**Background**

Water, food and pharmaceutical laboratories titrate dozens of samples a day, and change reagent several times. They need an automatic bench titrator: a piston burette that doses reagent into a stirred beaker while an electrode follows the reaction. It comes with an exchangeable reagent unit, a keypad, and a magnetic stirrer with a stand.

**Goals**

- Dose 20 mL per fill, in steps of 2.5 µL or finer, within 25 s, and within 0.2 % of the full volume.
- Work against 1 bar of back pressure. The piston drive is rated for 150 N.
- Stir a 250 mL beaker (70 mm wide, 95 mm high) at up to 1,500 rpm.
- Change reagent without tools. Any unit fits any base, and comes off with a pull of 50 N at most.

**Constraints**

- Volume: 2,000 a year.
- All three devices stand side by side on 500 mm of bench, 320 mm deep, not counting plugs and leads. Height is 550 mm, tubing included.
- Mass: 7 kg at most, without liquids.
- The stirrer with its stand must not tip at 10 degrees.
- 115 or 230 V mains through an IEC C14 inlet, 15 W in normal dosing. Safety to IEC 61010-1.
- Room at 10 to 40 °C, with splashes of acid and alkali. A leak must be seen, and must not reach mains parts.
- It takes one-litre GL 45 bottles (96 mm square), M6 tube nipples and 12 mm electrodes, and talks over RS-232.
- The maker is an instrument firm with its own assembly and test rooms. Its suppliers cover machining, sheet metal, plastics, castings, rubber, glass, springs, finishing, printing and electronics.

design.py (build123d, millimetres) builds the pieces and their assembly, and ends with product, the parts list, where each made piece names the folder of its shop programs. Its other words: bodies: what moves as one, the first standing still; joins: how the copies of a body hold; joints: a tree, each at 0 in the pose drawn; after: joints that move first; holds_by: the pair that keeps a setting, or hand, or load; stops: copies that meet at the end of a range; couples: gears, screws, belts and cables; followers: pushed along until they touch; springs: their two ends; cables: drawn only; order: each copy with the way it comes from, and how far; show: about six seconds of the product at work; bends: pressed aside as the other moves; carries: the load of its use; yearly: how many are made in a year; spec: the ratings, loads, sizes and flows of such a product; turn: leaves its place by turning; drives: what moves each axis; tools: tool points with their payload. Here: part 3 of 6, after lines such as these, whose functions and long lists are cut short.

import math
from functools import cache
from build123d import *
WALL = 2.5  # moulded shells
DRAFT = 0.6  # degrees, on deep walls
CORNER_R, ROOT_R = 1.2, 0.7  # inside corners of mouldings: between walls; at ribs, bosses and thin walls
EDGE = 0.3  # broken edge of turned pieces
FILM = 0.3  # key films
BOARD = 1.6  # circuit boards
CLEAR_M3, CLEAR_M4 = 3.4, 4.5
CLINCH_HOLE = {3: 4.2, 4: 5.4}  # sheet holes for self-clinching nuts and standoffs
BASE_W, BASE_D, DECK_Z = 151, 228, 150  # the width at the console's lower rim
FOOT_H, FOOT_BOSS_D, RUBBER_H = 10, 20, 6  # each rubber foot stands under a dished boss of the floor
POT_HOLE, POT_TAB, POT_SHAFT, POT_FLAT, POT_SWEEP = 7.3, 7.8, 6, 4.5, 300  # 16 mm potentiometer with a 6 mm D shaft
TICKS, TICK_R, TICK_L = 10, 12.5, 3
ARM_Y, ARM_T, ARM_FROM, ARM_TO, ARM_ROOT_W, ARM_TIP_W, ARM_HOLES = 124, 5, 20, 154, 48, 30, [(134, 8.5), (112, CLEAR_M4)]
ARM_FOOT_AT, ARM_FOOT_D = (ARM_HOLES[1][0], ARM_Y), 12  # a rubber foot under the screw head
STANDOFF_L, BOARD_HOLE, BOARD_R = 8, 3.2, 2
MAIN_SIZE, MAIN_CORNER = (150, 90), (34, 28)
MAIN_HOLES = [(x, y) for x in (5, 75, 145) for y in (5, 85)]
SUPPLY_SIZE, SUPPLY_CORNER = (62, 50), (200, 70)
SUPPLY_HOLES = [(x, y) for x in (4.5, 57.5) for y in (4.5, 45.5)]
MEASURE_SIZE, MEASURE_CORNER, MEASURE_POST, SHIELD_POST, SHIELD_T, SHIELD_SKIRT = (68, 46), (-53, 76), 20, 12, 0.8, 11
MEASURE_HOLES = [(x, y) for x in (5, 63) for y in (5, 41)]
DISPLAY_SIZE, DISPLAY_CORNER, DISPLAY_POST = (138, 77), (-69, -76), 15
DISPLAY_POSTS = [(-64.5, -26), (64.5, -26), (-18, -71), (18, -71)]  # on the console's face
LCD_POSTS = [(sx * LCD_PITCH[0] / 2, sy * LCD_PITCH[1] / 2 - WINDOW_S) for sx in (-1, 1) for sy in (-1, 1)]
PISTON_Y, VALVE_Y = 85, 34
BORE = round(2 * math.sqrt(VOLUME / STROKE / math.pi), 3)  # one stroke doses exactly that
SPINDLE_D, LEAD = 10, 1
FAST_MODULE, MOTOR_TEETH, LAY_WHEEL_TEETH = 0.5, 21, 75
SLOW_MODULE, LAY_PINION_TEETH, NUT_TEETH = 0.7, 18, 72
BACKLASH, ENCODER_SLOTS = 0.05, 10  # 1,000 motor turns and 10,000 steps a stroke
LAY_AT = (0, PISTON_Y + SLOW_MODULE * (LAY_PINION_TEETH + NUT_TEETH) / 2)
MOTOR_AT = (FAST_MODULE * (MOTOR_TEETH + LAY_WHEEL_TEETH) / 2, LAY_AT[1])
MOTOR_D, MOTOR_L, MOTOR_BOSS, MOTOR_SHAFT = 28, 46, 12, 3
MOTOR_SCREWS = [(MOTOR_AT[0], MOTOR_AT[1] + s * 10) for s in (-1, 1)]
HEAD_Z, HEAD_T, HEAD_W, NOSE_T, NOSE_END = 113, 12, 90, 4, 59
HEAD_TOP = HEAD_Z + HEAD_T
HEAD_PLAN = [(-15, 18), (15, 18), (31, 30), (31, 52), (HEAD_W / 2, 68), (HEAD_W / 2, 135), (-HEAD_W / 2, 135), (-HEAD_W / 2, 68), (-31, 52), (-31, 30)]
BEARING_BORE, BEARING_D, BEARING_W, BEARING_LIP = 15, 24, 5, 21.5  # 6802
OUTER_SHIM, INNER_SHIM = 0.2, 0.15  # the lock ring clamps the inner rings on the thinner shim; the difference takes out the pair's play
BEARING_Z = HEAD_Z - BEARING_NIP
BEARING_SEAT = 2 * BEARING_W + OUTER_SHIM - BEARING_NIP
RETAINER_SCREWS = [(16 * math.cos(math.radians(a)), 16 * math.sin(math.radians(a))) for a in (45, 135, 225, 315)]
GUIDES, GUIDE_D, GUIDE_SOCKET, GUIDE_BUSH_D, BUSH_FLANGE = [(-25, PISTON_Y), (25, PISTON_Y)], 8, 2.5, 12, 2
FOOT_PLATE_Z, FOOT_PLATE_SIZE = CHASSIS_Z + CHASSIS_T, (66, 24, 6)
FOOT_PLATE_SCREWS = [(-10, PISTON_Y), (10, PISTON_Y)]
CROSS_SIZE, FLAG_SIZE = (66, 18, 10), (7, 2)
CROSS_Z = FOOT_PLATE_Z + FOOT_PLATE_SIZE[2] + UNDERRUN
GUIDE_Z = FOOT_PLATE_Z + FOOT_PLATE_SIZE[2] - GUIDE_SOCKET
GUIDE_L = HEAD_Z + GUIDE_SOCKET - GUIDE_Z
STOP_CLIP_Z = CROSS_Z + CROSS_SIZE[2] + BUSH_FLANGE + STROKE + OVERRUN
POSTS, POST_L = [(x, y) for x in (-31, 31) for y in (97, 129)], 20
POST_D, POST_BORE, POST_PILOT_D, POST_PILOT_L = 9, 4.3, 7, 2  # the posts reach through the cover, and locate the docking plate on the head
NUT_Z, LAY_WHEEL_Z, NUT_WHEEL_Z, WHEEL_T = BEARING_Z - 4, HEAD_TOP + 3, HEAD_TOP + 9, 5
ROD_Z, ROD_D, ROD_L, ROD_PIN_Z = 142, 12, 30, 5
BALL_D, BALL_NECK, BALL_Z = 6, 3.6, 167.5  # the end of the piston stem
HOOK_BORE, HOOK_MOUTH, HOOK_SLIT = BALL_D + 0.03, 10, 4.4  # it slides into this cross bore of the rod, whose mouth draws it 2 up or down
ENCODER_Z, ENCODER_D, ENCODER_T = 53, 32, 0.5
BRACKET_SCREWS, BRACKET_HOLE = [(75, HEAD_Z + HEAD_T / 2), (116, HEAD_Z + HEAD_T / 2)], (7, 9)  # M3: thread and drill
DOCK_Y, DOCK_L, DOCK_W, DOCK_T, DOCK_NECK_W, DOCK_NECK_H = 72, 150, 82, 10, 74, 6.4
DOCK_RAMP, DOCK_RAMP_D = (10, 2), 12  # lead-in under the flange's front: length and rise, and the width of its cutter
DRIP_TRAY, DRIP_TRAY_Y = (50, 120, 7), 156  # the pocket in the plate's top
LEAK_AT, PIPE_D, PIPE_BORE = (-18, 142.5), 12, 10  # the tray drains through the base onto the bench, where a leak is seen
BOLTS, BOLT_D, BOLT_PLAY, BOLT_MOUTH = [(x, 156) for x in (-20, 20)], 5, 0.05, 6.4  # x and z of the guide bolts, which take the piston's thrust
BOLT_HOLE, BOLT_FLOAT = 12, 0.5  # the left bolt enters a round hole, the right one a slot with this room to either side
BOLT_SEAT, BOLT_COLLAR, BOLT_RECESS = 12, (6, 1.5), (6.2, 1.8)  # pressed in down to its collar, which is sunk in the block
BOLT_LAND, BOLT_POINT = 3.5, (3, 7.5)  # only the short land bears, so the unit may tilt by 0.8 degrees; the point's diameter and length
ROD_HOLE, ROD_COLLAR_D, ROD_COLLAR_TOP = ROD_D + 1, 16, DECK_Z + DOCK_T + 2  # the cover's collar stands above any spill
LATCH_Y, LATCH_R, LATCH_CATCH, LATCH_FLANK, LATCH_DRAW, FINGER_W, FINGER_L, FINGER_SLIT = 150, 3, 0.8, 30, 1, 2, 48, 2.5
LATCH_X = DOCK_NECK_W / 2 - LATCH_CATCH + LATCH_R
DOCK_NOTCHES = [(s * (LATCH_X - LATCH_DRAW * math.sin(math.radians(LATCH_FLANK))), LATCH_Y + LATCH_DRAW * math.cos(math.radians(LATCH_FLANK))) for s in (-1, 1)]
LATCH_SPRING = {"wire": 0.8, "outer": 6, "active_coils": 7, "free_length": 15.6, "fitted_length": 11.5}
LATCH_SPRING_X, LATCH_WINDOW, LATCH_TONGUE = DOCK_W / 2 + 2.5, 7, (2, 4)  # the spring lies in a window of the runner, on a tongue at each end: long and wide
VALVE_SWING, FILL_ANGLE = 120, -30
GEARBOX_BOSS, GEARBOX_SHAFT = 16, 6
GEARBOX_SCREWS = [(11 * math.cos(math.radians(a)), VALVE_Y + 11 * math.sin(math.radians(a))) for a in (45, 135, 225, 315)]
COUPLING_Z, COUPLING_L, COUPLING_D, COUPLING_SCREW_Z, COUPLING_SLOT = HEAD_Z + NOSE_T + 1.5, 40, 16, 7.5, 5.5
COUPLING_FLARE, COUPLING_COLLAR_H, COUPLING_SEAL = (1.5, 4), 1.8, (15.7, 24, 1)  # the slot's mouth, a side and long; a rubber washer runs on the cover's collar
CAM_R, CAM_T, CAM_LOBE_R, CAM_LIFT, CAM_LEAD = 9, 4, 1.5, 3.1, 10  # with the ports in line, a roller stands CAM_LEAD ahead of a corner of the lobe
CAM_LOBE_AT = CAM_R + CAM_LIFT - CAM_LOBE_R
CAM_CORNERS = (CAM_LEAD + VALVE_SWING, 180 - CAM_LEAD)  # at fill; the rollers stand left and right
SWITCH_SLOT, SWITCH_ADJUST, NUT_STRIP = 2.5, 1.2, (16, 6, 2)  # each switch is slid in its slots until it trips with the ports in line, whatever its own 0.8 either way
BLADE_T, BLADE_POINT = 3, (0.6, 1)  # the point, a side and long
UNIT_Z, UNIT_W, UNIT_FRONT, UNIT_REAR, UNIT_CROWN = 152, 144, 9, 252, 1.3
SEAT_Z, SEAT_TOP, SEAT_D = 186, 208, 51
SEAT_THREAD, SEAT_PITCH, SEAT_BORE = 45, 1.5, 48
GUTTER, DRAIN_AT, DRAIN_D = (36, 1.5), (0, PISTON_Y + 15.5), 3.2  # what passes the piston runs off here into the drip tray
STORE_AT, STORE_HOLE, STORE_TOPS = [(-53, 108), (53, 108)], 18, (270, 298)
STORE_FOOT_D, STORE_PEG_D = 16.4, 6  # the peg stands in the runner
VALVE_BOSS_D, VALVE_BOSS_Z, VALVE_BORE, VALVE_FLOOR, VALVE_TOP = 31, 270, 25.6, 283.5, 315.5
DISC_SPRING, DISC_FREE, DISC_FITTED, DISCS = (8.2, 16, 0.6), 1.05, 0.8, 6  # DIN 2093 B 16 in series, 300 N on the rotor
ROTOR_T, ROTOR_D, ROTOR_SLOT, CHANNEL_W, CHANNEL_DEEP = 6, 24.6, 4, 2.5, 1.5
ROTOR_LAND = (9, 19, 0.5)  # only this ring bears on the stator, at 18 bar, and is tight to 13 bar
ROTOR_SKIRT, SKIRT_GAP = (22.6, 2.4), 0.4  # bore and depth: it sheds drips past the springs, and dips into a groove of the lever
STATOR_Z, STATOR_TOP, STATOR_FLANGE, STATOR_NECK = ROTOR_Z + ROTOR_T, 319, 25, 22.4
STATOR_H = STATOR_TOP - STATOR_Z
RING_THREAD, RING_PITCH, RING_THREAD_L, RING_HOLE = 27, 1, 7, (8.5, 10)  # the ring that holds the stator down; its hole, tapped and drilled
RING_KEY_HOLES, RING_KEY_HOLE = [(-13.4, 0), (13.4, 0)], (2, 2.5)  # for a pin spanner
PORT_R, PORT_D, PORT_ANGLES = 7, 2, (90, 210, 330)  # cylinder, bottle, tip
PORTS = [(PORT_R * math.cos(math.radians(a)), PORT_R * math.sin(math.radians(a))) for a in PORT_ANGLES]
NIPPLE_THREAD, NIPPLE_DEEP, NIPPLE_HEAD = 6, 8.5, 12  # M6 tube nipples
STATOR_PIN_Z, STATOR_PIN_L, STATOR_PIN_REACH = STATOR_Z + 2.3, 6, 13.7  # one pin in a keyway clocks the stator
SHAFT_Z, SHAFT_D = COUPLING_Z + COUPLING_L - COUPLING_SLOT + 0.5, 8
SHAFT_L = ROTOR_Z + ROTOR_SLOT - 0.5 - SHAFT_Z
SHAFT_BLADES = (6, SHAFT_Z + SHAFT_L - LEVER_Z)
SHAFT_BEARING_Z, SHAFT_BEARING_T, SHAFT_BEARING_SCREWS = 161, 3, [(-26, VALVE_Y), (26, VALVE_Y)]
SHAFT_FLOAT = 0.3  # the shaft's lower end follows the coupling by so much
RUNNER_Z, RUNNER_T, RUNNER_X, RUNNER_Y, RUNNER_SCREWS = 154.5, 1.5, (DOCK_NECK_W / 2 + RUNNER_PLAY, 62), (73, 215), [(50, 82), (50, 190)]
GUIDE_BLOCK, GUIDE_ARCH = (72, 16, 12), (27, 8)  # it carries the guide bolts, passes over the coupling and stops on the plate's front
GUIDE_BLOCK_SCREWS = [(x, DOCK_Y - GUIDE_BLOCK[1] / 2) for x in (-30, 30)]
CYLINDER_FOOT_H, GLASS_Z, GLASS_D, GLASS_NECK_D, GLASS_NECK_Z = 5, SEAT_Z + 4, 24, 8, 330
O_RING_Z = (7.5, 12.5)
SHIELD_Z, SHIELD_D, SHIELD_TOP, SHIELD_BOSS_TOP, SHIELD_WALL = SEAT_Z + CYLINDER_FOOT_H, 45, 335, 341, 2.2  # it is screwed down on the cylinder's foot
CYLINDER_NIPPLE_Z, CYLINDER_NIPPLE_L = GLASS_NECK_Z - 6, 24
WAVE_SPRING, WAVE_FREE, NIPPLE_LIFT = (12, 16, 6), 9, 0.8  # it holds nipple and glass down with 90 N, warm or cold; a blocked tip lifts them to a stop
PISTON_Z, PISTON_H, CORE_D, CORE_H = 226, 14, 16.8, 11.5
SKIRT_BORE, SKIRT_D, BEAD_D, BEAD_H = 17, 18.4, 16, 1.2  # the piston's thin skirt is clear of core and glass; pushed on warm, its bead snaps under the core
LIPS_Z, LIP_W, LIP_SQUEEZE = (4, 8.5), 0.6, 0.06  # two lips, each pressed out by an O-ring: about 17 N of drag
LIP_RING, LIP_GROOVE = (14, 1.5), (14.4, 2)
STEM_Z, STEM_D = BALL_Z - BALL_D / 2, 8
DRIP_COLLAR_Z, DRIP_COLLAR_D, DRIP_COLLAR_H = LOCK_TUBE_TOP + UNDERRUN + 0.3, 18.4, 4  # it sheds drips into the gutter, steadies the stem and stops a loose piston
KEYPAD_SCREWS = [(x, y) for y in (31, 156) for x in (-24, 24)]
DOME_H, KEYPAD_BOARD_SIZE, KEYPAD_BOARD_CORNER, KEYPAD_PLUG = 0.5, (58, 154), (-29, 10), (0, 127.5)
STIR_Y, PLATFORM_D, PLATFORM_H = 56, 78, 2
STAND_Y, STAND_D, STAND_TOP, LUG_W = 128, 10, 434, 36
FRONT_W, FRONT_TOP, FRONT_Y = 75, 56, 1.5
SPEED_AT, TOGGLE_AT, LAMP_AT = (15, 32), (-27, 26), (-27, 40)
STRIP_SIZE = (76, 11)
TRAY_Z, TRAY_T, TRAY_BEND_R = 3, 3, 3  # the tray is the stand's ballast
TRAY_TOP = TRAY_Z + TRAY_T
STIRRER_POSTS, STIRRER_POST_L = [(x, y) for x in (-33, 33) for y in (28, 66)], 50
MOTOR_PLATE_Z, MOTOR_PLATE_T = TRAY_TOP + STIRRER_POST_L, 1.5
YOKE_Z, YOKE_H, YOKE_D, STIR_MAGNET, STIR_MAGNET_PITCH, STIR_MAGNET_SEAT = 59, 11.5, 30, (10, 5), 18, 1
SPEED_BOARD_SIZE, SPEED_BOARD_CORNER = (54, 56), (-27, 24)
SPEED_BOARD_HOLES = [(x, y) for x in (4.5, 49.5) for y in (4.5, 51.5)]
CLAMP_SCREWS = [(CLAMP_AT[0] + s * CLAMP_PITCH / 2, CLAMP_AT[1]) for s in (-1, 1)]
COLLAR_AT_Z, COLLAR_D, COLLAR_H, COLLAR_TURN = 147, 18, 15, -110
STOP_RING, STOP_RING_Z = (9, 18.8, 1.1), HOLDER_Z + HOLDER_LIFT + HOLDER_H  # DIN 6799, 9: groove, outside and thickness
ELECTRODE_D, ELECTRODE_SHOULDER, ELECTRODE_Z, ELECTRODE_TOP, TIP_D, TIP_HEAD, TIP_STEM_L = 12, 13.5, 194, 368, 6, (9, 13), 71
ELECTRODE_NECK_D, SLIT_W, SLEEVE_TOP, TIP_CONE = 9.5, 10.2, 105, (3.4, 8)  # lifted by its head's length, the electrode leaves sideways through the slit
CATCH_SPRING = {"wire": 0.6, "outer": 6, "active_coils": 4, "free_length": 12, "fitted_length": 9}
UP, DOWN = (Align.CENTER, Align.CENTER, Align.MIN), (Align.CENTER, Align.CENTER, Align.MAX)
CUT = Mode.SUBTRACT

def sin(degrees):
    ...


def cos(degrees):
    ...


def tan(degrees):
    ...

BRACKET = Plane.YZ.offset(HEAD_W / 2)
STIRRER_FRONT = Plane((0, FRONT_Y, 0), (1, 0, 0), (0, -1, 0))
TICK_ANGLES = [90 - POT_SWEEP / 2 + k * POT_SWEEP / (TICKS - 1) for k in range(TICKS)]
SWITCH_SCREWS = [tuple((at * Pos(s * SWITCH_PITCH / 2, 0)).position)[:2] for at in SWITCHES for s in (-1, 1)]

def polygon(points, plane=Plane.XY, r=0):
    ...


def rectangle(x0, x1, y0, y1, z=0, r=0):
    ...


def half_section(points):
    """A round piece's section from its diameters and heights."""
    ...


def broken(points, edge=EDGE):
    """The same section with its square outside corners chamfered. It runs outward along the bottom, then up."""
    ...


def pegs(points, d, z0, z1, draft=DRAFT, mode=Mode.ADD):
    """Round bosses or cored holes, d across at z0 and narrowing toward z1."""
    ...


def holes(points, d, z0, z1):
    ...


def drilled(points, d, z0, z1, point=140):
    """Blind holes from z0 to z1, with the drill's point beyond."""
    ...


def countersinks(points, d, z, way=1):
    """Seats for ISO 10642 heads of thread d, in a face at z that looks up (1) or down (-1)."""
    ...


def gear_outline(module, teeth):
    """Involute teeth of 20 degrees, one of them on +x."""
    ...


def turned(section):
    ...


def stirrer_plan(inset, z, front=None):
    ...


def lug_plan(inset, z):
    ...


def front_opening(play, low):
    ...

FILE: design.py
def make_encoder_disc():
    with BuildPart() as disc:
        with BuildSketch():
            Circle(ENCODER_D / 2)
            Circle(3, mode=CUT)
            with PolarLocations(ENCODER_D / 2 - 3.2, ENCODER_SLOTS):
                Rectangle(4, 3.6, mode=CUT)
        extrude(amount=ENCODER_T)
    return disc.part


@cache
def make_runner():
    """A strip that runs under the docking plate's edge; its sprung finger clicks into the notch there."""
    (inner, outer), (front, rear), (tongue_l, tongue_w) = RUNNER_X, RUNNER_Y, LATCH_TONGUE
    back, root, seat, half = inner + FINGER_W, LATCH_Y - FINGER_L, LATCH_SPRING_X + LATCH_SPRING["fitted_length"], LATCH_SPRING["outer"] / 2
    ramp = (LATCH_X - LATCH_R * cos(LATCH_FLANK), LATCH_Y + LATCH_R * sin(LATCH_FLANK))  # it leaves the nose here, and meets the plate's front corner first
    tip = ramp[1] + (back - ramp[0]) / tan(LATCH_FLANK)
    with BuildPart() as runner:
        with BuildSketch():
            Polygon((inner, front), (outer, front), (outer, rear), (inner + 2, rear), (inner, rear - 8), align=None)
            add(rectangle(back, back + FINGER_SLIT, root, LATCH_Y), mode=CUT)
            add(rectangle(inner, LATCH_SPRING_X + FINGER_SLIT, LATCH_Y - LATCH_WINDOW / 2 - 1, tip + 1.5), mode=CUT)
            add(rectangle(back, seat, LATCH_Y - LATCH_WINDOW / 2, LATCH_Y + LATCH_WINDOW / 2), mode=CUT)
            add(rectangle(inner, back, root, LATCH_Y))
            with Locations((LATCH_X, LATCH_Y)):
                Circle(LATCH_R)
            add(polygon([(LATCH_X, LATCH_Y - half), (LATCH_SPRING_X, LATCH_Y - half), (LATCH_SPRING_X, LATCH_Y + half), (back + 1, tip), (back, tip), ramp]))
            for x in (LATCH_SPRING_X, seat - tongue_l):
                add(rectangle(x, x + tongue_l, LATCH_Y - tongue_w / 2, LATCH_Y + tongue_w / 2))
            with Locations(*RUNNER_SCREWS):
                Circle(CLEAR_M3 / 2, mode=CUT)
            with Locations(STORE_AT[1]):
                Circle(STORE_PEG_D / 2 + 0.2, mode=CUT)
        extrude(amount=RUNNER_T)
    return runner.part


def make_shaft_bearing():
    with BuildPart() as plate:
        with BuildSketch():
            SlotCenterToCenter(2 * SHAFT_BEARING_SCREWS[1][0], 10)
            Circle(9)
        extrude(amount=SHAFT_BEARING_T)
        holes([(0, 0)], SHAFT_D + 2 * SHAFT_FLOAT, 0, SHAFT_BEARING_T)
        holes([(x, 0) for x, y in SHAFT_BEARING_SCREWS], 3.2, 0, SHAFT_BEARING_T)
    return plate.part


TRAY_FLANGE = front_opening(0.4, TRAY_Z + TRAY_T + TRAY_BEND_R)
SPEED_STANDOFFS = [(SPEED_BOARD_CORNER[0] + x, SPEED_BOARD_CORNER[1] + y) for x, y in SPEED_BOARD_HOLES]
TRAY_HOLES = [*((at, CLEAR_M3) for at in STIRRER_POSTS), *((at, CLINCH_HOLE[3]) for at in SPEED_STANDOFFS + CLAMP_SCREWS), ((0, STAND_Y), 6)]
FRONT_HOLES = [(SPEED_AT, POT_HOLE), ((SPEED_AT[0] + POT_TAB, SPEED_AT[1]), 3), (TOGGLE_AT, 6.2), (LAMP_AT, 3.1)]


def tray_plan():
    inset, neck, start = WALL + 0.4, TRAY_FLANGE[1][0], FRONT_Y + TRAY_T + TRAY_BEND_R
    with BuildSketch() as plan:
        add(stirrer_plan(inset, 0, start + 2))
        add(lug_plan(inset, 0))
        add(rectangle(-neck, neck, start, start + 5))
    return plan.sketch


def make_stirrer_tray():
    outer, neck = TRAY_T + TRAY_BEND_R, TRAY_FLANGE[1][0]
    with BuildPart() as tray:
        extrude(Pos(0, 0, TRAY_Z) * tray_plan(), TRAY_T)
        with BuildSketch(Plane.YZ):
            with Locations((FRONT_Y + outer, TRAY_Z + outer)):
                Circle(outer)
                Circle(TRAY_BEND_R, mode=CUT)
                Rectangle(outer, outer, align=Align.MAX, mode=Mode.INTERSECT)
        extrude(amount=neck, both=True)
        extrude(polygon(TRAY_FLANGE, STIRRER_FRONT), -TRAY_T)
        for at, d in TRAY_HOLES:
            holes([at], d, TRAY_Z, TRAY_TOP)
        with Locations(STIRRER_FRONT):
            for at, d in FRONT_HOLES:
                holes([at], d, -TRAY_T, 0)
    return tray.part


STIRRER_FILM_T, STIRRER_FILM_HOLES = 0.5, [(SPEED_AT, 13), (TOGGLE_AT, 10.5), (LAMP_AT, 3.2)]


def make_stirrer_film():
    with BuildPart() as film:
        extrude(polygon(front_opening(0.6, TRAY_Z), r=1), STIRRER_FILM_T)
        for at, d in STIRRER_FILM_HOLES:
            holes([at], d, 0, STIRRER_FILM_T)
        with BuildSketch(Plane.XY.offset(STIRRER_FILM_T)):  # scale of the speed knob
            for angle in TICK_ANGLES:
                with Locations(Pos(*SPEED_AT) * Rot(0, 0, angle) * Pos(TICK_R, 0)):
                    Rectangle(TICK_L, 0.2)
        extrude(amount=-0.3, mode=CUT)
    return film.part


def make_stirrer_strip():
    with BuildPart() as strip:
        with BuildSketch():
            RectangleRounded(*STRIP_SIZE, 1)
        extrude(amount=FILM)
    return strip.part


STIR_MOTOR_SCREWS = [(s * 8.5, STIR_Y) for s in (-1, 1)]


def make_motor_plate():
    (x0, y0), (x1, y1) = STIRRER_POSTS[0], STIRRER_POSTS[-1]
    with BuildPart() as plate:
        extrude(rectangle(x0 - 5, x1 + 5, y0 - 5, y1 + 5, r=5), MOTOR_PLATE_T)
        holes(STIRRER_POSTS, CLEAR_M3, 0, MOTOR_PLATE_T)
        holes(STIR_MOTOR_SCREWS, 2.2, 0, MOTOR_PLATE_T)
        holes([(0, STIR_Y)], 6.1, 0, MOTOR_PLATE_T)
    return plate.part


# Milled pieces of the drive

def make_drive_head():
    nut = [(0, PISTON_Y)]
    with BuildPart() as head:
        extrude(polygon(HEAD_PLAN, r=5), HEAD_T)
        extrude(rectangle(-HEAD_W, HEAD_W, 0, NOSE_END, NOSE_T), HEAD_T, mode=CUT)
        holes(nut, BEARING_D, 0, BEARING_SEAT)
        holes(nut, BEARING_LIP, 0, HEAD_T)
        holes([(x, PISTON_Y + y) for x, y in RETAINER_SCREWS], 3, 0, HEAD_T)  # M3
        holes(GUIDES, GUIDE_D, 0, GUIDE_SOCKET)
        holes(GUIDES, CLEAR_M4, 0, HEAD_T)
        holes(POSTS, 4, 0, HEAD_T)  # M4
        holes(POSTS, POST_PILOT_D, HEAD_T - POST_PILOT_L - 0.3, HEAD_T)
        holes([LAY_AT], 4, 0, HEAD_T)
        holes([MOTOR_AT], MOTOR_BOSS + 0.05, 0, HEAD_T)
        holes(MOTOR_SCREWS, 2.9, 0, HEAD_T)
        holes([(0, VALVE_Y)], GEARBOX_BOSS + 0.1, 0, NOSE_T)
        holes(GEARBOX_SCREWS, CLEAR_M3, 0, NOSE_T)
        countersinks(GEARBOX_SCREWS, 3, NOSE_T)
        with BuildSketch():
            with Locations(*SWITCH_SCREWS):
                SlotCenterToCenter(2 * SWITCH_ADJUST, SWITCH_SLOT)
        extrude(amount=NOSE_T, mode=CUT)
        countersinks(nut, (BEARING_D + 0.8) / 2.24, 0, -1)
        with Locations(Pos(0, 0, -HEAD_Z) * Location(BRACKET)):
            drilled(BRACKET_SCREWS, 2.5, 0, -BRACKET_HOLE[1], 118)
            holes(BRACKET_SCREWS, 3, 0, -BRACKET_HOLE[0])
    return head.part


def make_foot_plate():
    w, d, t = FOOT_PLATE_SIZE
    guides, screws = [(x, 0) for x, y in GUIDES], [(x, 0) for x, y in FOOT_PLATE_SCREWS]
    with BuildPart() as plate:
        Box(w, d, t, align=UP)
        fillet(plate.edges().filter_by(Axis.Z), 3)
        holes(guides, GUIDE_D, t - GUIDE_SOCKET, t)
        holes(guides, CLEAR_M4, 0, t)
        countersinks(guides, 4, 0, -1)
        holes(screws, 4, 0, t)  # M4
    return plate.part


SPINDLE_FOOT_D, SPINDLE_PIN_D = 8, 2.5


def crosspiece_plan():
    w, d, t = CROSS_SIZE
    with BuildSketch() as plan:
        RectangleRounded(w, d, 3)
        with Locations((w / 2, 0)):  # flag for the two light barriers
            Rectangle(*FLAG_SIZE, align=(Align.MIN, Align.CENTER))
        fillet(plan.vertices().filter_by(lambda v: abs(v.X - w / 2) < 0.01 and abs(v.Y) < 2), 3.3)
    return plan.sketch


def make_crosspiece():
    w, d, t = CROSS_SIZE
    with BuildPart() as cross:
        extrude(crosspiece_plan(), t)
        holes([(x, 0) for x, y in GUIDES], GUIDE_BUSH_D, 0, t)
        holes([(0, 0)], SPINDLE_FOOT_D, 0, t)
        with Locations(Plane.XZ):
            holes([(0, t / 2)], SPINDLE_PIN_D, -d, d)
    return cross.part


def dock_plan(wide, z=0):
    return rectangle(-wide / 2, wide / 2, DOCK_Y, DOCK_Y + DOCK_L, z, 3)


def drip_tray(z=0):
    w, l, deep = DRIP_TRAY
    return rectangle(-w / 2, w / 2, DRIP_TRAY_Y - l / 2, DRIP_TRAY_Y + l / 2, z, 8)


def notch_line(x, y):
    """The centres of the rounds that make a notch of the latch, from one flank to the other."""
    out, along = math.copysign(6 * sin(LATCH_FLANK), x), 6 * cos(LATCH_FLANK)
    return [(x + out, y - along), (x, y), (x + out, y + along)]


DOCK_RAMPS = [(s * ((DOCK_NECK_W + DOCK_RAMP_D) / 2 + 0.1), DOCK_Y + DOCK_RAMP[0] - DOCK_RAMP_D / 2) for s in (-1, 1)]  # where the cutter runs out
DOCK_FRONT = Plane((0, DOCK_Y, -DECK_Z), (1, 0, 0), (0, -1, 0))


def bolt_slot(high, deep=0):
    with BuildSketch(DOCK_FRONT.offset(-deep)) as slot:
        with Locations(BOLTS[1]):
            SlotCenterToCenter(2 * BOLT_FLOAT, high)
    return slot.sketch

def make_docking_plate():
    with BuildPart() as plate:
        extrude(dock_plan(DOCK_W, DOCK_NECK_H), DOCK_T - DOCK_NECK_H)
        extrude(dock_plan(DOCK_NECK_W), DOCK_NECK_H)
        with BuildSketch():
            for front, middle, rear in (notch_line(*at) for at in DOCK_NOTCHES):
                for end in (front, rear):
                    SlotArc(Edge.make_line(middle, end), 2 * LATCH_R)
        extrude(amount=DOCK_NECK_H, mode=CUT)
        with BuildSketch(Plane.XY.offset(DOCK_NECK_H)):
            for x, y in DOCK_RAMPS:
                SlotArc(Edge.make_line((x, y), (x, DOCK_Y - DOCK_RAMP_D)), DOCK_RAMP_D)
        extrude(amount=math.hypot(*DOCK_RAMP), dir=(0, -DOCK_RAMP[0], DOCK_RAMP[1]), mode=CUT)
        extrude(drip_tray(DOCK_T), -DRIP_TRAY[2], mode=CUT)
        holes([(0, PISTON_Y)], ROD_COLLAR_D + 1, 0, DOCK_T)
        holes([LEAK_AT], PIPE_D + 3, 0, DOCK_T)
        holes(POSTS, POST_PILOT_D, 0, POST_PILOT_L)
        holes(POSTS, CLEAR_M4, 0, DOCK_T)
        countersinks(POSTS, 4, DOCK_T)
        with Locations(DOCK_FRONT):
            holes(BOLTS[:1], BOLT_D, 0, -BOLT_HOLE)
            drilled(BOLTS[:1], BOLT_D - 0.2, 0, -BOLT_HOLE - 1)
            countersinks(BOLTS[:1], BOLT_MOUTH / 2.24, 0)
        extrude(bolt_slot(BOLT_D), -BOLT_HOLE, mode=CUT)
        loft([bolt_slot(BOLT_MOUTH), bolt_slot(BOLT_D, (BOLT_MOUTH - BOLT_D) / 2)], ruled=True, mode=CUT)
    return plate.part


def guide_block_outline():
    """As seen from the front."""
    (w, d, t), (arch_w, arch_h) = GUIDE_BLOCK, GUIDE_ARCH
    with BuildSketch() as outline:
        add(rectangle(-w / 2, w / 2, 0, t, r=1))
        add(rectangle(-arch_w / 2, arch_w / 2, -arch_h, arch_h, r=4.2), mode=CUT)
    return outline.sketch


def make_guide_block():
    """From the middle of its rear lower edge."""
    w, d, t = GUIDE_BLOCK
    screws = [(x, y - DOCK_Y) for x, y in GUIDE_BLOCK_SCREWS]
    with BuildPart() as guide:
        extrude(Plane.XZ * guide_block_outline(), d)
        with Locations(Plane.XZ):
            holes([(x, z - UNIT_Z) for x, z in BOLTS], BOLT_D, 0, d)
            holes([(x, z - UNIT_Z) for x, z in BOLTS], BOLT_RECESS[0], 0, BOLT_RECESS[1])
        holes(screws, CLEAR_M4, 0, t)
        countersinks(screws, 4, 0, -1)
    return guide.part


# Turned pieces: sections as diameter and height

def solid_section(*steps):
    """From (diameter, top) of each step of a solid piece, rising from z = 0."""
    points, z = [(0, 0)], 0
    for d, top in steps:
        points += [(d, z), (d, top)]
        z = top
    return points + [(0, z)]


def bored_section(outside, inside):
    return solid_section(*outside)[1:-1] + solid_section(*inside)[-2:0:-1]


def tapped(d, pitch, mouth, end, drill_end):
    """A blind thread on the axis, with the drilled hole beyond it."""
    holes([(0, 0)], d, mouth, end)
    drilled([(0, 0)], d - pitch, mouth, drill_end)


def cross_hole(d, z, angle=90):
    with Locations(Pos(0, 0, z) * Rot(0, 0, angle) * Rot(0, 90, 0)):
        holes([(0, 0)], d, -20, 20)


STOP_GROOVE = (6, STOP_CLIP_Z - GUIDE_Z, 0.8)  # DIN 6799, 6
GUIDE_ROD, GUIDE_HOLE = broken(solid_section((GUIDE_D - 0.04, GUIDE_L))), (8.5, 11)  # M4: thread and drill
SPINDLE_THREAD = (CROSS_SIZE[2], ROD_Z - CROSS_Z)
SPINDLE_L, SPINDLE_TOP_D = SPINDLE_THREAD[1] + 10, 8
SPINDLE = broken(solid_section((SPINDLE_FOOT_D - 0.02, SPINDLE_THREAD[0]), (SPINDLE_D, SPINDLE_THREAD[1]), (SPINDLE_TOP_D - 0.02, SPINDLE_L)), 0.4)
NUT_SEAT = BEARING_Z + 2 * BEARING_W + INNER_SHIM - NUT_Z
NUT_L, NUT_THREAD_L, NUT_WHEEL_SEAT_D = NUT_WHEEL_Z + WHEEL_T - NUT_Z, 18, 15
SPINDLE_NUT = broken(bored_section([(BEARING_BORE, NUT_SEAT), (17.5, NUT_WHEEL_Z - NUT_Z), (NUT_WHEEL_SEAT_D + 0.1, NUT_L)], [(SPINDLE_D, NUT_THREAD_L), (SPINDLE_D + 0.5, NUT_L)]))
LOCK_RING_H, LOCK_RING_FLATS, LOCK_RING_FLAT_H = BEARING_Z - NUT_Z, 18, 2
LOCK_RING = broken(bored_section([(20, LOCK_RING_H - 1), (17.5, LOCK_RING_H)], [(BEARING_BORE, LOCK_RING_H)]), 0.2)
LAY_PIN_Z, LAY_COLLAR, LAY_PINION_L = HEAD_Z + 2, 2, 12.5
LAY_PINION_Z = HEAD_TOP + LAY_COLLAR + 1
LAY_CLIP_Z = LAY_PINION_Z + LAY_PINION_L + 0.2
LAY_PIN = broken(solid_section((4.02, HEAD_TOP - LAY_PIN_Z), (8, LAY_PINION_Z - LAY_PIN_Z), (4.96, LAY_CLIP_Z + 2 - LAY_PIN_Z)))
LAY_GROOVE = (3.2, LAY_CLIP_Z - LAY_PIN_Z, 0.7)  # DIN 6799, 3.2
LAY_HUB_D = 9
LAY_PINION = broken(bored_section([(LAY_HUB_D + 0.1, WHEEL_T), (SLOW_MODULE * (LAY_PINION_TEETH + 2), LAY_PINION_L)], [(5, LAY_PINION_L)]), 0.2)
MOTOR_PINION_Z, MOTOR_PINION_L, MOTOR_PINION_HUB = HEAD_Z + 9, 11.5, 5.5
MOTOR_PINION = broken(bored_section([(8, MOTOR_PINION_HUB), (FAST_MODULE * (MOTOR_TEETH + 2), MOTOR_PINION_L)], [(MOTOR_SHAFT - 0.03, MOTOR_PINION_L)]), 0.2)
ENCODER_HUB_SEAT, ENCODER_HUB_L = 3, 8
ENCODER_HUB = broken(bored_section([(5.95, ENCODER_HUB_SEAT), (10, ENCODER_HUB_L)], [(MOTOR_SHAFT - 0.03, ENCODER_HUB_L)]), 0.2)
POST_TOP = DECK_Z - HEAD_TOP + 2 * POST_PILOT_L
DECK_POST = broken(bored_section([(POST_PILOT_D - 0.04, POST_PILOT_L), (POST_D, POST_PILOT_L + POST_L), (POST_PILOT_D - 0.04, POST_TOP)], [(POST_BORE, POST_TOP)]))
PISTON_ROD, ROD_SOCKET = broken(solid_section((ROD_D, ROD_L)), 0.8), 11
BOLT_SUNK = BOLT_SEAT + BOLT_RECESS[1]
BOLT_L = BOLT_SUNK + BOLT_LAND + BOLT_POINT[1]
GUIDE_BOLT = broken(solid_section((BOLT_D + 0.03, BOLT_SEAT), (BOLT_COLLAR[0], BOLT_SEAT + BOLT_COLLAR[1]), (BOLT_D - BOLT_PLAY, BOLT_SUNK + BOLT_LAND))[:-1] + [(BOLT_POINT[0], BOLT_L), (0, BOLT_L)])
COUPLING, COUPLING_BORE = broken(solid_section((2 * (CAM_R + CAM_LIFT) + 0.8, CAM_T), (COUPLING_D, COUPLING_L))), 12
VALVE_SHAFT = broken(solid_section((SHAFT_D - 0.04, SHAFT_L)))
SHAFT_GROOVE = (6, SHAFT_BEARING_Z + SHAFT_BEARING_T - SHAFT_Z - 0.05, 0.8)  # DIN 6799, 6
ROTOR_H = ROTOR_SKIRT[1] + ROTOR_T
VALVE_ROTOR = broken([(0, ROTOR_SKIRT[1]), (ROTOR_SKIRT[0], ROTOR_SKIRT[1]), (ROTOR_SKIRT[0], 0), *solid_section((ROTOR_D, ROTOR_H - ROTOR_LAND[2]), (ROTOR_LAND[1], ROTOR_H))[1:]], 0.2)
RING_Z, RING_L = VALVE_TOP - RING_THREAD_L, STATOR_TOP - VALVE_TOP + RING_THREAD_L
VALVE_STATOR = broken(solid_section((STATOR_FLANGE, RING_Z - STATOR_Z), (STATOR_NECK, STATOR_H)))
VALVE_RING = broken(bored_section([(RING_THREAD, RING_THREAD_L), (VALVE_BOSS_D, RING_L)], [(STATOR_NECK + 0.2, RING_L)]), 0.6)
RING_RELIEF = (RING_THREAD - 1.4 * RING_PITCH, RING_THREAD_L - 1.5 * RING_PITCH, 1.5 * RING_PITCH)
FOOT_SPIGOT, FOOT_L, O_RING_GROOVE = SHIELD_D - 2 * SHIELD_WALL - 0.4, 16, (GLASS_D + 3.3, 2.7)
CYLINDER_FOOT = broken(bored_section([(SEAT_THREAD - 2, CYLINDER_FOOT_H), (FOOT_SPIGOT, FOOT_L)], [GUTTER, (math.ceil(BORE), GLASS_Z - SEAT_Z), (GLASS_D + 0.3, FOOT_L)]), 0.4)
SLEEVE_L, SLEEVE_D = SEAT_TOP - SEAT_Z, SEAT_BORE - 0.1
SLEEVE_FOOT_D = round(SLEEVE_D - 2 * (SLEEVE_L - ROOT_R) * tan(DRAFT), 2)  # tapered as its cored seat, and chamfered for the seat's rounded corner
SEAT_SLEEVE = [(SEAT_THREAD, 0), (SLEEVE_FOOT_D - 2 * ROOT_R, 0), (SLEEVE_FOOT_D, ROOT_R), (SLEEVE_D, SLEEVE_L), (SEAT_THREAD, SLEEVE_L)]
NIPPLE_CEILING = SHIELD_BOSS_TOP - SHIELD_WALL - CYLINDER_NIPPLE_Z
NIPPLE_SHOULDER = NIPPLE_CEILING - WAVE_SPRING[2]
CYLINDER_NIPPLE = broken(solid_section((WAVE_SPRING[1], NIPPLE_SHOULDER), (WAVE_SPRING[0] - 0.2, NIPPLE_CEILING - NIPPLE_LIFT), (10, CYLINDER_NIPPLE_L)), 0.2)
LIP_FOOT = LIP_W / 2 + 0.65  # the flanks rise at 30 degrees
LIPS = [(d, z + dz) for z in LIPS_Z for d, dz in ((SKIRT_D, -LIP_FOOT), (BORE + LIP_SQUEEZE, -LIP_W / 2), (BORE + LIP_SQUEEZE, LIP_W / 2), (SKIRT_D, LIP_FOOT))]
PISTON = [(BEAD_D + 1.2, 0), (SKIRT_D, 0), *LIPS, (SKIRT_D, PISTON_H - EDGE), (SKIRT_D - 2 * EDGE, PISTON_H), (0, PISTON_H), (0, CORE_H), (SKIRT_BORE, CORE_H), (SKIRT_BORE, BEAD_H), (BEAD_D, BEAD_H), (BEAD_D, 0.8)]
CORE_GROOVES = [(LIP_GROOVE[0], z - LIP_GROOVE[1] / 2, LIP_GROOVE[1]) for z in LIPS_Z]
PISTON_CORE = broken([(6, 0), (BEAD_D - 0.1, 0), (BEAD_D - 0.1, BEAD_H), (CORE_D, BEAD_H), (CORE_D, CORE_H - 1.2), (CORE_D - 1.2, CORE_H), (6, CORE_H)], 0.2)
STEM_SHOULDER, STEM_CONE, STEM_BLEND = PISTON_Z - STEM_Z, 9.5, 1
STEM_L = STEM_SHOULDER + CORE_H - 1
PISTON_STEM, STEM_RELIEF = broken(solid_section((STEM_D, STEM_SHOULDER), (6, STEM_L))), (4.6, STEM_SHOULDER, 1.5)
DRIP_COLLAR = broken(bored_section([(DRIP_COLLAR_D, DRIP_COLLAR_H)], [(STEM_D - 0.1, DRIP_COLLAR_H)]), 0.5)
STAND_L = STAND_TOP - TRAY_TOP
STAND_HOLE, TOMMY_HOLE = (12, 15), (3, STAND_L - 18, 60)  # M6: thread and drill; diameter, height and direction
STAND_ROD, STAND_GROOVE = broken(solid_section((STAND_D, STAND_L)), 0.5), (STAND_D - 1.5, STAND_L - 12, 2)
STOP_COLLAR = broken(bored_section([(COLLAR_D, COLLAR_H)], [(STAND_D + 0.1, COLLAR_H)]), 0.5)
YOKE_BORE = 2.03
YOKE = broken(bored_section([(7, YOKE_H - 4), (YOKE_D, YOKE_H)], [(YOKE_BORE, YOKE_H)]), 0.2)
TIP_SOCKET = broken(solid_section((TIP_HEAD[0], TIP_HEAD[1] + 4)))
TIP_STEM = [(PORT_D, 0), (TIP_CONE[0], 0), (TIP_D, TIP_CONE[1]), (TIP_D, TIP_STEM_L + 5), (PORT_D, TIP_STEM_L + 5)]


def grooves(*places, outer=40):
    for d, z, width in places:
        revolve(half_section([(d, z), (outer, z), (outer, z + width), (d, z + width)]), Axis.Z, mode=CUT)


def teeth(module, count, z0, z1):
    """Cuts the tooth gaps into the rim between z0 and z1."""
    with BuildSketch(Plane.XY.offset(z0)) as gaps:
        Circle(module * count)
        add(gear_outline(module, count), mode=CUT)
    extrude(gaps.sketch, z1 - z0, mode=CUT)


@cache
def make_guide_rod():
    with BuildPart() as rod:
        revolve(half_section(GUIDE_ROD), Axis.Z)
        grooves(STOP_GROOVE)
        tapped(4, 0.7, 0, *GUIDE_HOLE)
        tapped(4, 0.7, GUIDE_L, *(GUIDE_L - deep for deep in GUIDE_HOLE))
    return rod.part


def make_spindle():
    with BuildPart() as spindle:
        revolve(half_section(SPINDLE), Axis.Z)  # M10 x 1
        cross_hole(SPINDLE_PIN_D, CROSS_SIZE[2] / 2)
        cross_hole(SPINDLE_PIN_D, SPINDLE_THREAD[1] + ROD_PIN_Z)
    return spindle.part


def make_spindle_nut():
    return turned(SPINDLE_NUT)  # M10 x 1 inside, M15 x 1 for the lock ring


def make_lock_ring():
    with BuildPart() as ring:
        revolve(half_section(LOCK_RING), Axis.Z)  # M15 x 1
        for side in (-1, 1):
            extrude(rectangle(side * LOCK_RING_FLATS / 2, side * LOCK_RING_FLATS, -10, 10), LOCK_RING_FLAT_H, mode=CUT)
    return ring.part


def make_lay_pin():
    with BuildPart() as pin:
        revolve(half_section(LAY_PIN), Axis.Z)
        grooves(LAY_GROOVE)
    return pin.part


def make_lay_pinion():
    with BuildPart() as pinion:
        revolve(half_section(LAY_PINION), Axis.Z)
        teeth(SLOW_MODULE, LAY_PINION_TEETH, WHEEL_T, LAY_PINION_L)
    return pinion.part


def make_motor_pinion():
    with BuildPart() as pinion:
        revolve(half_section(MOTOR_PINION), Axis.Z)
        teeth(FAST_MODULE, MOTOR_TEETH, MOTOR_PINION_HUB, MOTOR_PINION_L)
    return pinion.part


def spur_wheel(module, count, bore):
    with BuildPart() as wheel:
        extrude(gear_outline(module, count), WHEEL_T)
        revolve(half_section([(0, 0), (bore + 2 * EDGE, 0), (bore, EDGE), (bore, WHEEL_T), (0, WHEEL_T)]), Axis.Z, mode=CUT)
    return wheel.part


def make_lay_wheel():
    return spur_wheel(FAST_MODULE, LAY_WHEEL_TEETH, LAY_HUB_D)


def make_nut_wheel():
    return spur_wheel(SLOW_MODULE, NUT_TEETH, NUT_WHEEL_SEAT_D)


def make_encoder_hub():
    return turned(ENCODER_HUB)


@cache
def make_deck_post():
    return turned(DECK_POST)


@cache
def make_guide_bolt():
    return turned(GUIDE_BOLT)


def make_piston_rod():
    with BuildPart() as rod:
        revolve(half_section(PISTON_ROD), Axis.Z)
        holes([(0, 0)], SPINDLE_TOP_D, 0, ROD_SOCKET)
        drilled([(0, 0)], SPINDLE_TOP_D - 0.2, 0, ROD_SOCKET + 1)
        cross_hole(SPINDLE_PIN_D, ROD_PIN_Z)
        cross_hole(HOOK_BORE, BALL_Z - ROD_Z)
        with Locations(Plane.XZ.offset(ROD_D / 2)):
            countersinks([(0, BALL_Z - ROD_Z)], HOOK_MOUTH / 2.24, 0)
        extrude(rectangle(-HOOK_SLIT / 2, HOOK_SLIT / 2, -ROD_D, ROD_D, ROD_L), BALL_Z - ROD_Z - ROD_L, mode=CUT)
    return rod.part


def cam_outline():
    """A base circle and a wide lobe with round corners, joined by tangents."""
    flank, (first, last) = math.degrees(math.acos((CAM_R - CAM_LOBE_R) / CAM_LOBE_AT)), CAM_CORNERS
    with BuildSketch() as cam:
        with BuildLine():
            base = CenterArc((0, 0), CAM_R, last + flank, 360 - 2 * flank - last + first)
            rising = CenterArc((CAM_LOBE_AT * cos(first), CAM_LOBE_AT * sin(first)), CAM_LOBE_R, first - flank, flank)
            CenterArc((0, 0), CAM_R + CAM_LIFT, first, last - first)
            falling = CenterArc((CAM_LOBE_AT * cos(last), CAM_LOBE_AT * sin(last)), CAM_LOBE_R, last, flank)
            Line(base @ 1, rising @ 0)
            Line(falling @ 1, base @ 0)
        make_face()
    return cam.sketch


def coupling_slot(z=0):
    """Flared toward the front, where the blade comes in."""
    (side, long), half, r = COUPLING_FLARE, BLADE_T / 2 + 0.1, COUPLING_D / 2
    edge = [(half, r + long), (half, long - r), (half + 2 * side, -r - long)]
    return polygon(edge + [(-x, y) for x, y in edge[::-1]], Plane.XY.offset(z))


def make_valve_coupling():
    with BuildPart() as coupling:
        revolve(half_section(COUPLING), Axis.Z)
        with BuildSketch():
            Circle(CAM_R + CAM_LIFT + 1)
            add(cam_outline(), mode=CUT)
        extrude(amount=CAM_T, mode=CUT)
        holes([(0, 0)], GEARBOX_SHAFT + 0.02, 0, COUPLING_BORE)
        drilled([(0, 0)], GEARBOX_SHAFT - 0.2, 0, COUPLING_BORE + 1)
        with Locations(Pos(0, 0, COUPLING_SCREW_Z) * Rot(0, 90, 0)):
            holes([(0, 0)], 3, 0, 10)  # M3 set screw
        extrude(coupling_slot(COUPLING_L), -COUPLING_SLOT, mode=CUT)
    return coupling.part


def blade_point(side):
    """One flank of the lower blade's leading edge."""
    (less, long), half, r = BLADE_POINT, BLADE_T / 2, SHAFT_D / 2
    return [(side * (half + less), r - 2 * long), (side * (half - 1.5 * less), r + long / 2)]


def make_valve_shaft():
    with BuildPart() as shaft:
        revolve(half_section(VALVE_SHAFT), Axis.Z)
        grooves(SHAFT_GROOVE)
        for side in (-1, 1):  # a blade at each end
            extrude(rectangle(side * BLADE_T / 2, side * SHAFT_D, -SHAFT_D, SHAFT_D), SHAFT_BLADES[0], mode=CUT)
            extrude(rectangle(side * BLADE_T / 2, side * SHAFT_D, -SHAFT_D, SHAFT_D, SHAFT_L), -SHAFT_BLADES[1], mode=CUT)
            extrude(polygon([*blade_point(side), (side * SHAFT_D, SHAFT_D)]), SHAFT_BLADES[0], mode=CUT)
    return shaft.part


def rotor_slot():
    with BuildSketch() as slot:
        SlotOverall(SHAFT_D + 2.5, BLADE_T + 0.03, rotation=90)
    return slot.sketch


def make_valve_rotor():
    with BuildPart() as rotor:
        revolve(half_section(VALVE_ROTOR), Axis.Z)
        extrude(rotor_slot(), ROTOR_SKIRT[1] + ROTOR_SLOT, mode=CUT)
        holes([(0, 0)], ROTOR_LAND[0], ROTOR_H - ROTOR_LAND[2], ROTOR_H)
        with BuildSketch(Plane.XY.offset(ROTOR_H)):  # joins the cylinder's port to the bottle's, or to the tip's
            SlotArc(CenterArc((0, 0), PORT_R, PORT_ANGLES[0], VALVE_SWING, mode=Mode.PRIVATE), CHANNEL_W)
        extrude(amount=-CHANNEL_DEEP, mode=CUT)
    return rotor.part


def make_valve_stator():
    with BuildPart() as stator:
        revolve(half_section(VALVE_STATOR), Axis.Z)
        holes(PORTS, NIPPLE_THREAD, STATOR_H - NIPPLE_DEEP + 1.5, STATOR_H)  # M6
        holes(PORTS, NIPPLE_THREAD - 1, STATOR_H - NIPPLE_DEEP, STATOR_H)
        holes(PORTS, PORT_D, 0, STATOR_H)
        with Locations(Plane.XZ):
            drilled([(0, STATOR_PIN_Z - STATOR_Z)], 1.98, STATOR_FLANGE / 2, STATOR_PIN_REACH - STATOR_PIN_L, 118)
    return stator.part


def make_valve_ring():
    with BuildPart() as ring:
        revolve(half_section(VALVE_RING), Axis.Z)  # M27 x 1; screwed down to its head, it sets the springs' length
        grooves(RING_RELIEF)
        drilled(RING_KEY_HOLES, RING_KEY_HOLE[0], RING_L, RING_L - RING_KEY_HOLE[1], 118)
    return ring.part


def make_seat_sleeve():
    return turned(SEAT_SLEEVE)  # M45 x 1.5 for the light shield, in a sleeve because the mould has no unscrewing core


def make_cylinder_foot():
    with BuildPart() as foot:
        revolve(half_section(CYLINDER_FOOT), Axis.Z)
        for z in O_RING_Z:
            holes([(0, 0)], O_RING_GROOVE[0], z - O_RING_GROOVE[1] / 2, z + O_RING_GROOVE[1] / 2)
    return foot.part


def nipple_port(top):
    """M6 with a flat seat for the tube's flare."""
    holes([(0, 0)], NIPPLE_THREAD, top - NIPPLE_DEEP + 1.5, top)
    holes([(0, 0)], NIPPLE_THREAD - 1, top - NIPPLE_DEEP, top)
    holes([(0, 0)], PORT_D, 0, top)


def make_cylinder_nipple():
    with BuildPart() as nipple:
        revolve(half_section(CYLINDER_NIPPLE), Axis.Z)
        holes([(0, 0)], GLASS_NECK_D - 0.1, 0, GLASS_NECK_Z - CYLINDER_NIPPLE_Z)
        nipple_port(CYLINDER_NIPPLE_L)
    return nipple.part


def make_piston():
    return turned(PISTON)


def make_piston_core():
    with BuildPart() as core:
        revolve(half_section(PISTON_CORE), Axis.Z)  # M6
        grooves(*CORE_GROOVES)
    return core.part


def stem_end():
    """The ball, its neck and the cone above it, from the axis outward."""
    r, neck, flare = BALL_D / 2, BALL_NECK / 2, (STEM_D - BALL_NECK) / 2
    with BuildSketch(mode=Mode.PRIVATE) as section:
        with Locations((0, r)):
            Circle(r)
        Polygon((0, r), (neck, r), (neck, STEM_CONE), (STEM_D / 2, STEM_CONE + flare), (0, STEM_CONE + flare), align=None)
        Rectangle(STEM_D, 2 * STEM_CONE, align=(Align.MIN, Align.MIN), mode=Mode.INTERSECT)
        fillet(section.vertices().filter_by(lambda v: abs(v.X - neck) < 0.01), STEM_BLEND)
    return section.sketch


def make_piston_stem():
    with BuildPart() as stem:
        revolve(half_section(PISTON_STEM), Axis.Z)  # M6 at the top
        grooves(STEM_RELIEF)
        holes([(0, 0)], STEM_D + 1, 0, stem_end().bounding_box().max.Y)
        revolve(Plane.XZ * stem_end(), Axis.Z)
    return stem.part


def make_drip_collar():
    return turned(DRIP_COLLAR)


def make_stand_rod():
    with BuildPart() as rod:
        revolve(half_section(STAND_ROD), Axis.Z)
        grooves(STAND_GROOVE, (STOP_RING[0], STOP_RING_Z - TRAY_TOP, STOP_RING[2] + 0.1))
        tapped(6, 1, 0, *STAND_HOLE)
        cross_hole(*TOMMY_HOLE)
    return rod.part


def make_stop_collar():
    with BuildPart() as collar:
        revolve(half_section(STOP_COLLAR), Axis.Z)
        with Locations(Pos(0, 0, COLLAR_H / 2) * Rot(0, 90, 0)):
            holes([(0, 0)], 4, 0, COLLAR_D)  # M4
    return collar.part


STIR_MAGNETS = [(s * STIR_MAGNET_PITCH / 2, 0) for s in (-1, 1)]


def make_magnet_yoke():
    with BuildPart() as yoke:
        revolve(half_section(YOKE), Axis.Z)
        holes(STIR_MAGNETS, STIR_MAGNET[0] + 0.1, YOKE_H - STIR_MAGNET_SEAT, YOKE_H)
    return yoke.part


def make_tip_head():
    with BuildPart() as head:
        revolve(half_section(TIP_SOCKET), Axis.Z)
        holes([(0, 0)], TIP_D - 0.1, 0, 5)
        nipple_port(TIP_HEAD[1] + 4)
    return head.part


def make_tip_stem():
    return turned(TIP_STEM)


# Circuit boards

def bare_board(size, places, corner=(0, 0), more=()):
    with BuildPart() as board:
        extrude(rectangle(corner[0], corner[0] + size[0], corner[1], corner[1] + size[1], r=BOARD_R), BOARD)
        for points, d in ((places, BOARD_HOLE), *more):
            if points:
                holes(points, d, 0, BOARD)
    return board.part


def make_processor_board():
    return bare_board(MAIN_SIZE, MAIN_HOLES)


def make_supply_board():
    return bare_board(SUPPLY_SIZE, SUPPLY_HOLES)


def make_measuring_board():
    return bare_board(MEASURE_SIZE, MEASURE_HOLES)


def make_display_board():
    return bare_board(DISPLAY_SIZE, DISPLAY_POSTS, DISPLAY_CORNER, [(LCD_POSTS, 2.7)])


def make_keypad_board():
    return bare_board(KEYPAD_BOARD_SIZE, [], KEYPAD_BOARD_CORNER, [(KEYPAD_SCREWS, 2.4)])


def make_speed_board():
    return bare_board(SPEED_BOARD_SIZE, SPEED_BOARD_HOLES)


# Coil springs

def coil(spring):
    bore, outer, length = spring["outer"] - 2 * spring["wire"], spring["outer"], spring["fitted_length"]
    return turned([(bore, 0), (outer, 0), (outer, length), (bore, length)])


def make_catch_spring():
    return coil(CATCH_SPRING)


@cache
def make_latch_spring():
    return coil(LATCH_SPRING)


# Bought parts, to their catalogue sizes

HEADS = {2: (4, 1.6), 2.2: (4.2, 1.8), 2.5: (5, 2.1), 2.9: (5.5, 2.4), 3: (5.6, 2.4), 4: (8, 3.1)}


@cache
def make_pan_screw(d, length, tapping=False):
    (head, high), point = HEADS[d], 0.8 * d if tapping else 0.12 * d
    with BuildPart() as screw:
        revolve(half_section([(0, -length), (0.2 * d if tapping else 0.77 * d, -length), (d, point - length), (d, 0), (head, 0), (head, 0.45 * high), (0.6 * head, high), (0, high)]), Axis.Z)
        with Locations((0, 0, high)):
            for turn in (0, 90):
                Box(0.52 * head, 0.2 * d, 1.1 * high, rotation=(0, 0, turn), mode=CUT)
    return screw.part


@cache
def make_countersunk_screw(d, length):
    with BuildPart() as screw:
        revolve(half_section([(0, -length), (0.8 * d, -length), (d, 0.1 * d - length), (d, -0.62 * d), (2.24 * d, 0), (0, 0)]), Axis.Z)
        with BuildSketch():
            RegularPolygon(0.32 * d, 6, major_radius=False)
        extrude(amount=-0.44 * d, mode=CUT)
    return screw.part


def make_set_screw(d, length):
    with BuildPart() as screw:
        revolve(half_section([(0, -length), (0.77 * d, -length), (d, 0.12 * d - length), (d, 0), (0, 0)]), Axis.Z)
        with BuildSketch():
            RegularPolygon(d / 4, 6, major_radius=False)
        extrude(amount=-0.5 * d, mode=CUT)
    return screw.part


@cache
def make_ring(bore, d, high, z=0):
    return turned([(bore, z), (d, z), (d, z + high), (bore, z + high)])


@cache
def make_nut(d, flats, high):
    with BuildPart() as nut:
        with BuildSketch():
            RegularPolygon(flats / 2, 6, major_radius=False)
            Circle(d / 2, mode=CUT)
        extrude(amount=high)
    return nut.part


@cache
def make_clinch_nut(d):
    body, high = {3: (6.3, 1.5), 4: (7.9, 2)}[d]
    return turned([(d, -0.9), (CLINCH_HOLE[d], -0.9), (CLINCH_HOLE[d], 0), (body, 0), (body, high), (d, high)])


@cache
def make_pin(d, length):
    return turned(broken(solid_section((d, length)), 0.1 * d))


@cache
def make_spring_pin(d, length):
    with BuildPart() as pin:
        revolve(half_section(broken(bored_section([(d, length)], [(0.6 * d, length)]), 0.15)), Axis.Z)
        extrude(rectangle(0, d, -0.1, 0.1), length, mode=CUT)
    return pin.part


@cache
def make_standoff(d, flats, length, stud=0):
    with BuildPart() as post:
        with BuildSketch():
            RegularPolygon(flats / 2, 6, major_radius=False)
        extrude(amount=length)
        if stud:
            Cylinder(d / 2, stud, align=DOWN)
        holes([(0, 0)], d, max(length - 3 * d, 1) if stud else 0, length)
    return post.part


@cache
def make_e_clip(groove, d, thick):
    with BuildPart() as clip:
        with BuildSketch():
            Circle(d / 2)
            Circle(groove / 2, mode=CUT)
            Polygon((0, -0.42 * groove), (d, -0.55 * groove), (d, 0.55 * groove), (0, 0.42 * groove), align=None, mode=CUT)
        extrude(amount=thick)
    return clip.part


@cache
def make_flanged_bush(length):
    """8 x 12, flange 16 x 2, at its sizes as pressed in; the flange's underside lies on z = 0."""
    return turned([(GUIDE_D, BUSH_FLANGE - length), (GUIDE_BUSH_D, BUSH_FLANGE - length), (GUIDE_BUSH_D, 0), (16, 0), (16, BUSH_FLANGE), (GUIDE_D, BUSH_FLANGE)])


@cache
def make_o_ring(bore, cord):
    with BuildPart() as ring:
        Torus((bore + cord) / 2, cord / 2)  # drawn round; its groove squeezes it by about a sixth
    return ring.part


@cache
def make_disc_spring():
    """As fitted; its outer edge stands on z = 0."""
    bore, d, t = DISC_SPRING
    return turned([(d, 0), (d, t), (bore, DISC_FITTED), (bore, DISC_FITTED - t)])


def make_wave_spring():
    return make_ring(*WAVE_SPRING)


@cache
def make_rubber_foot():
    return turned([(6.8, -RUBBER_H), (13, -RUBBER_H), (15, 0), (3.3, 0), (3.3, -2.2), (6.8, -2.2)])

def make_arm_foot():
    return turned([(4, ARM_T - FOOT_H), (ARM_FOOT_D - 2, ARM_T - FOOT_H), (ARM_FOOT_D, 0), (4, 0)])


@cache
def make_stick_on_foot(d, high):
    return turned([(0, -high), (0.84 * d, -high), (d, 0), (0, 0)])


def motor_can(d, length, boss, shaft, screws, thread):
    with BuildPart() as can:
        Cylinder(d / 2, length, align=DOWN)
        fillet(can.edges().sort_by(Axis.Z)[0], 1)
        pegs([(0, 0)], boss[0], 0, boss[1], 0)
        holes([(0, 0)], shaft + 0.06, -length, boss[1])
        holes(screws, thread, -5, 0)
        with Locations(*[(0, s * d / 3, -length) for s in (-1, 1)]):
            Box(2.5, 0.5, 4, align=DOWN)  # terminals
    return can.part


def make_piston_motor():
    return motor_can(MOTOR_D, MOTOR_L, (MOTOR_BOSS, 2), MOTOR_SHAFT, [(0, y - MOTOR_AT[1]) for x, y in MOTOR_SCREWS], 2.5)


@cache
def make_rod(d, z0, z1):
    return turned([(0, z0), (d, z0), (d, z1), (0, z1)])
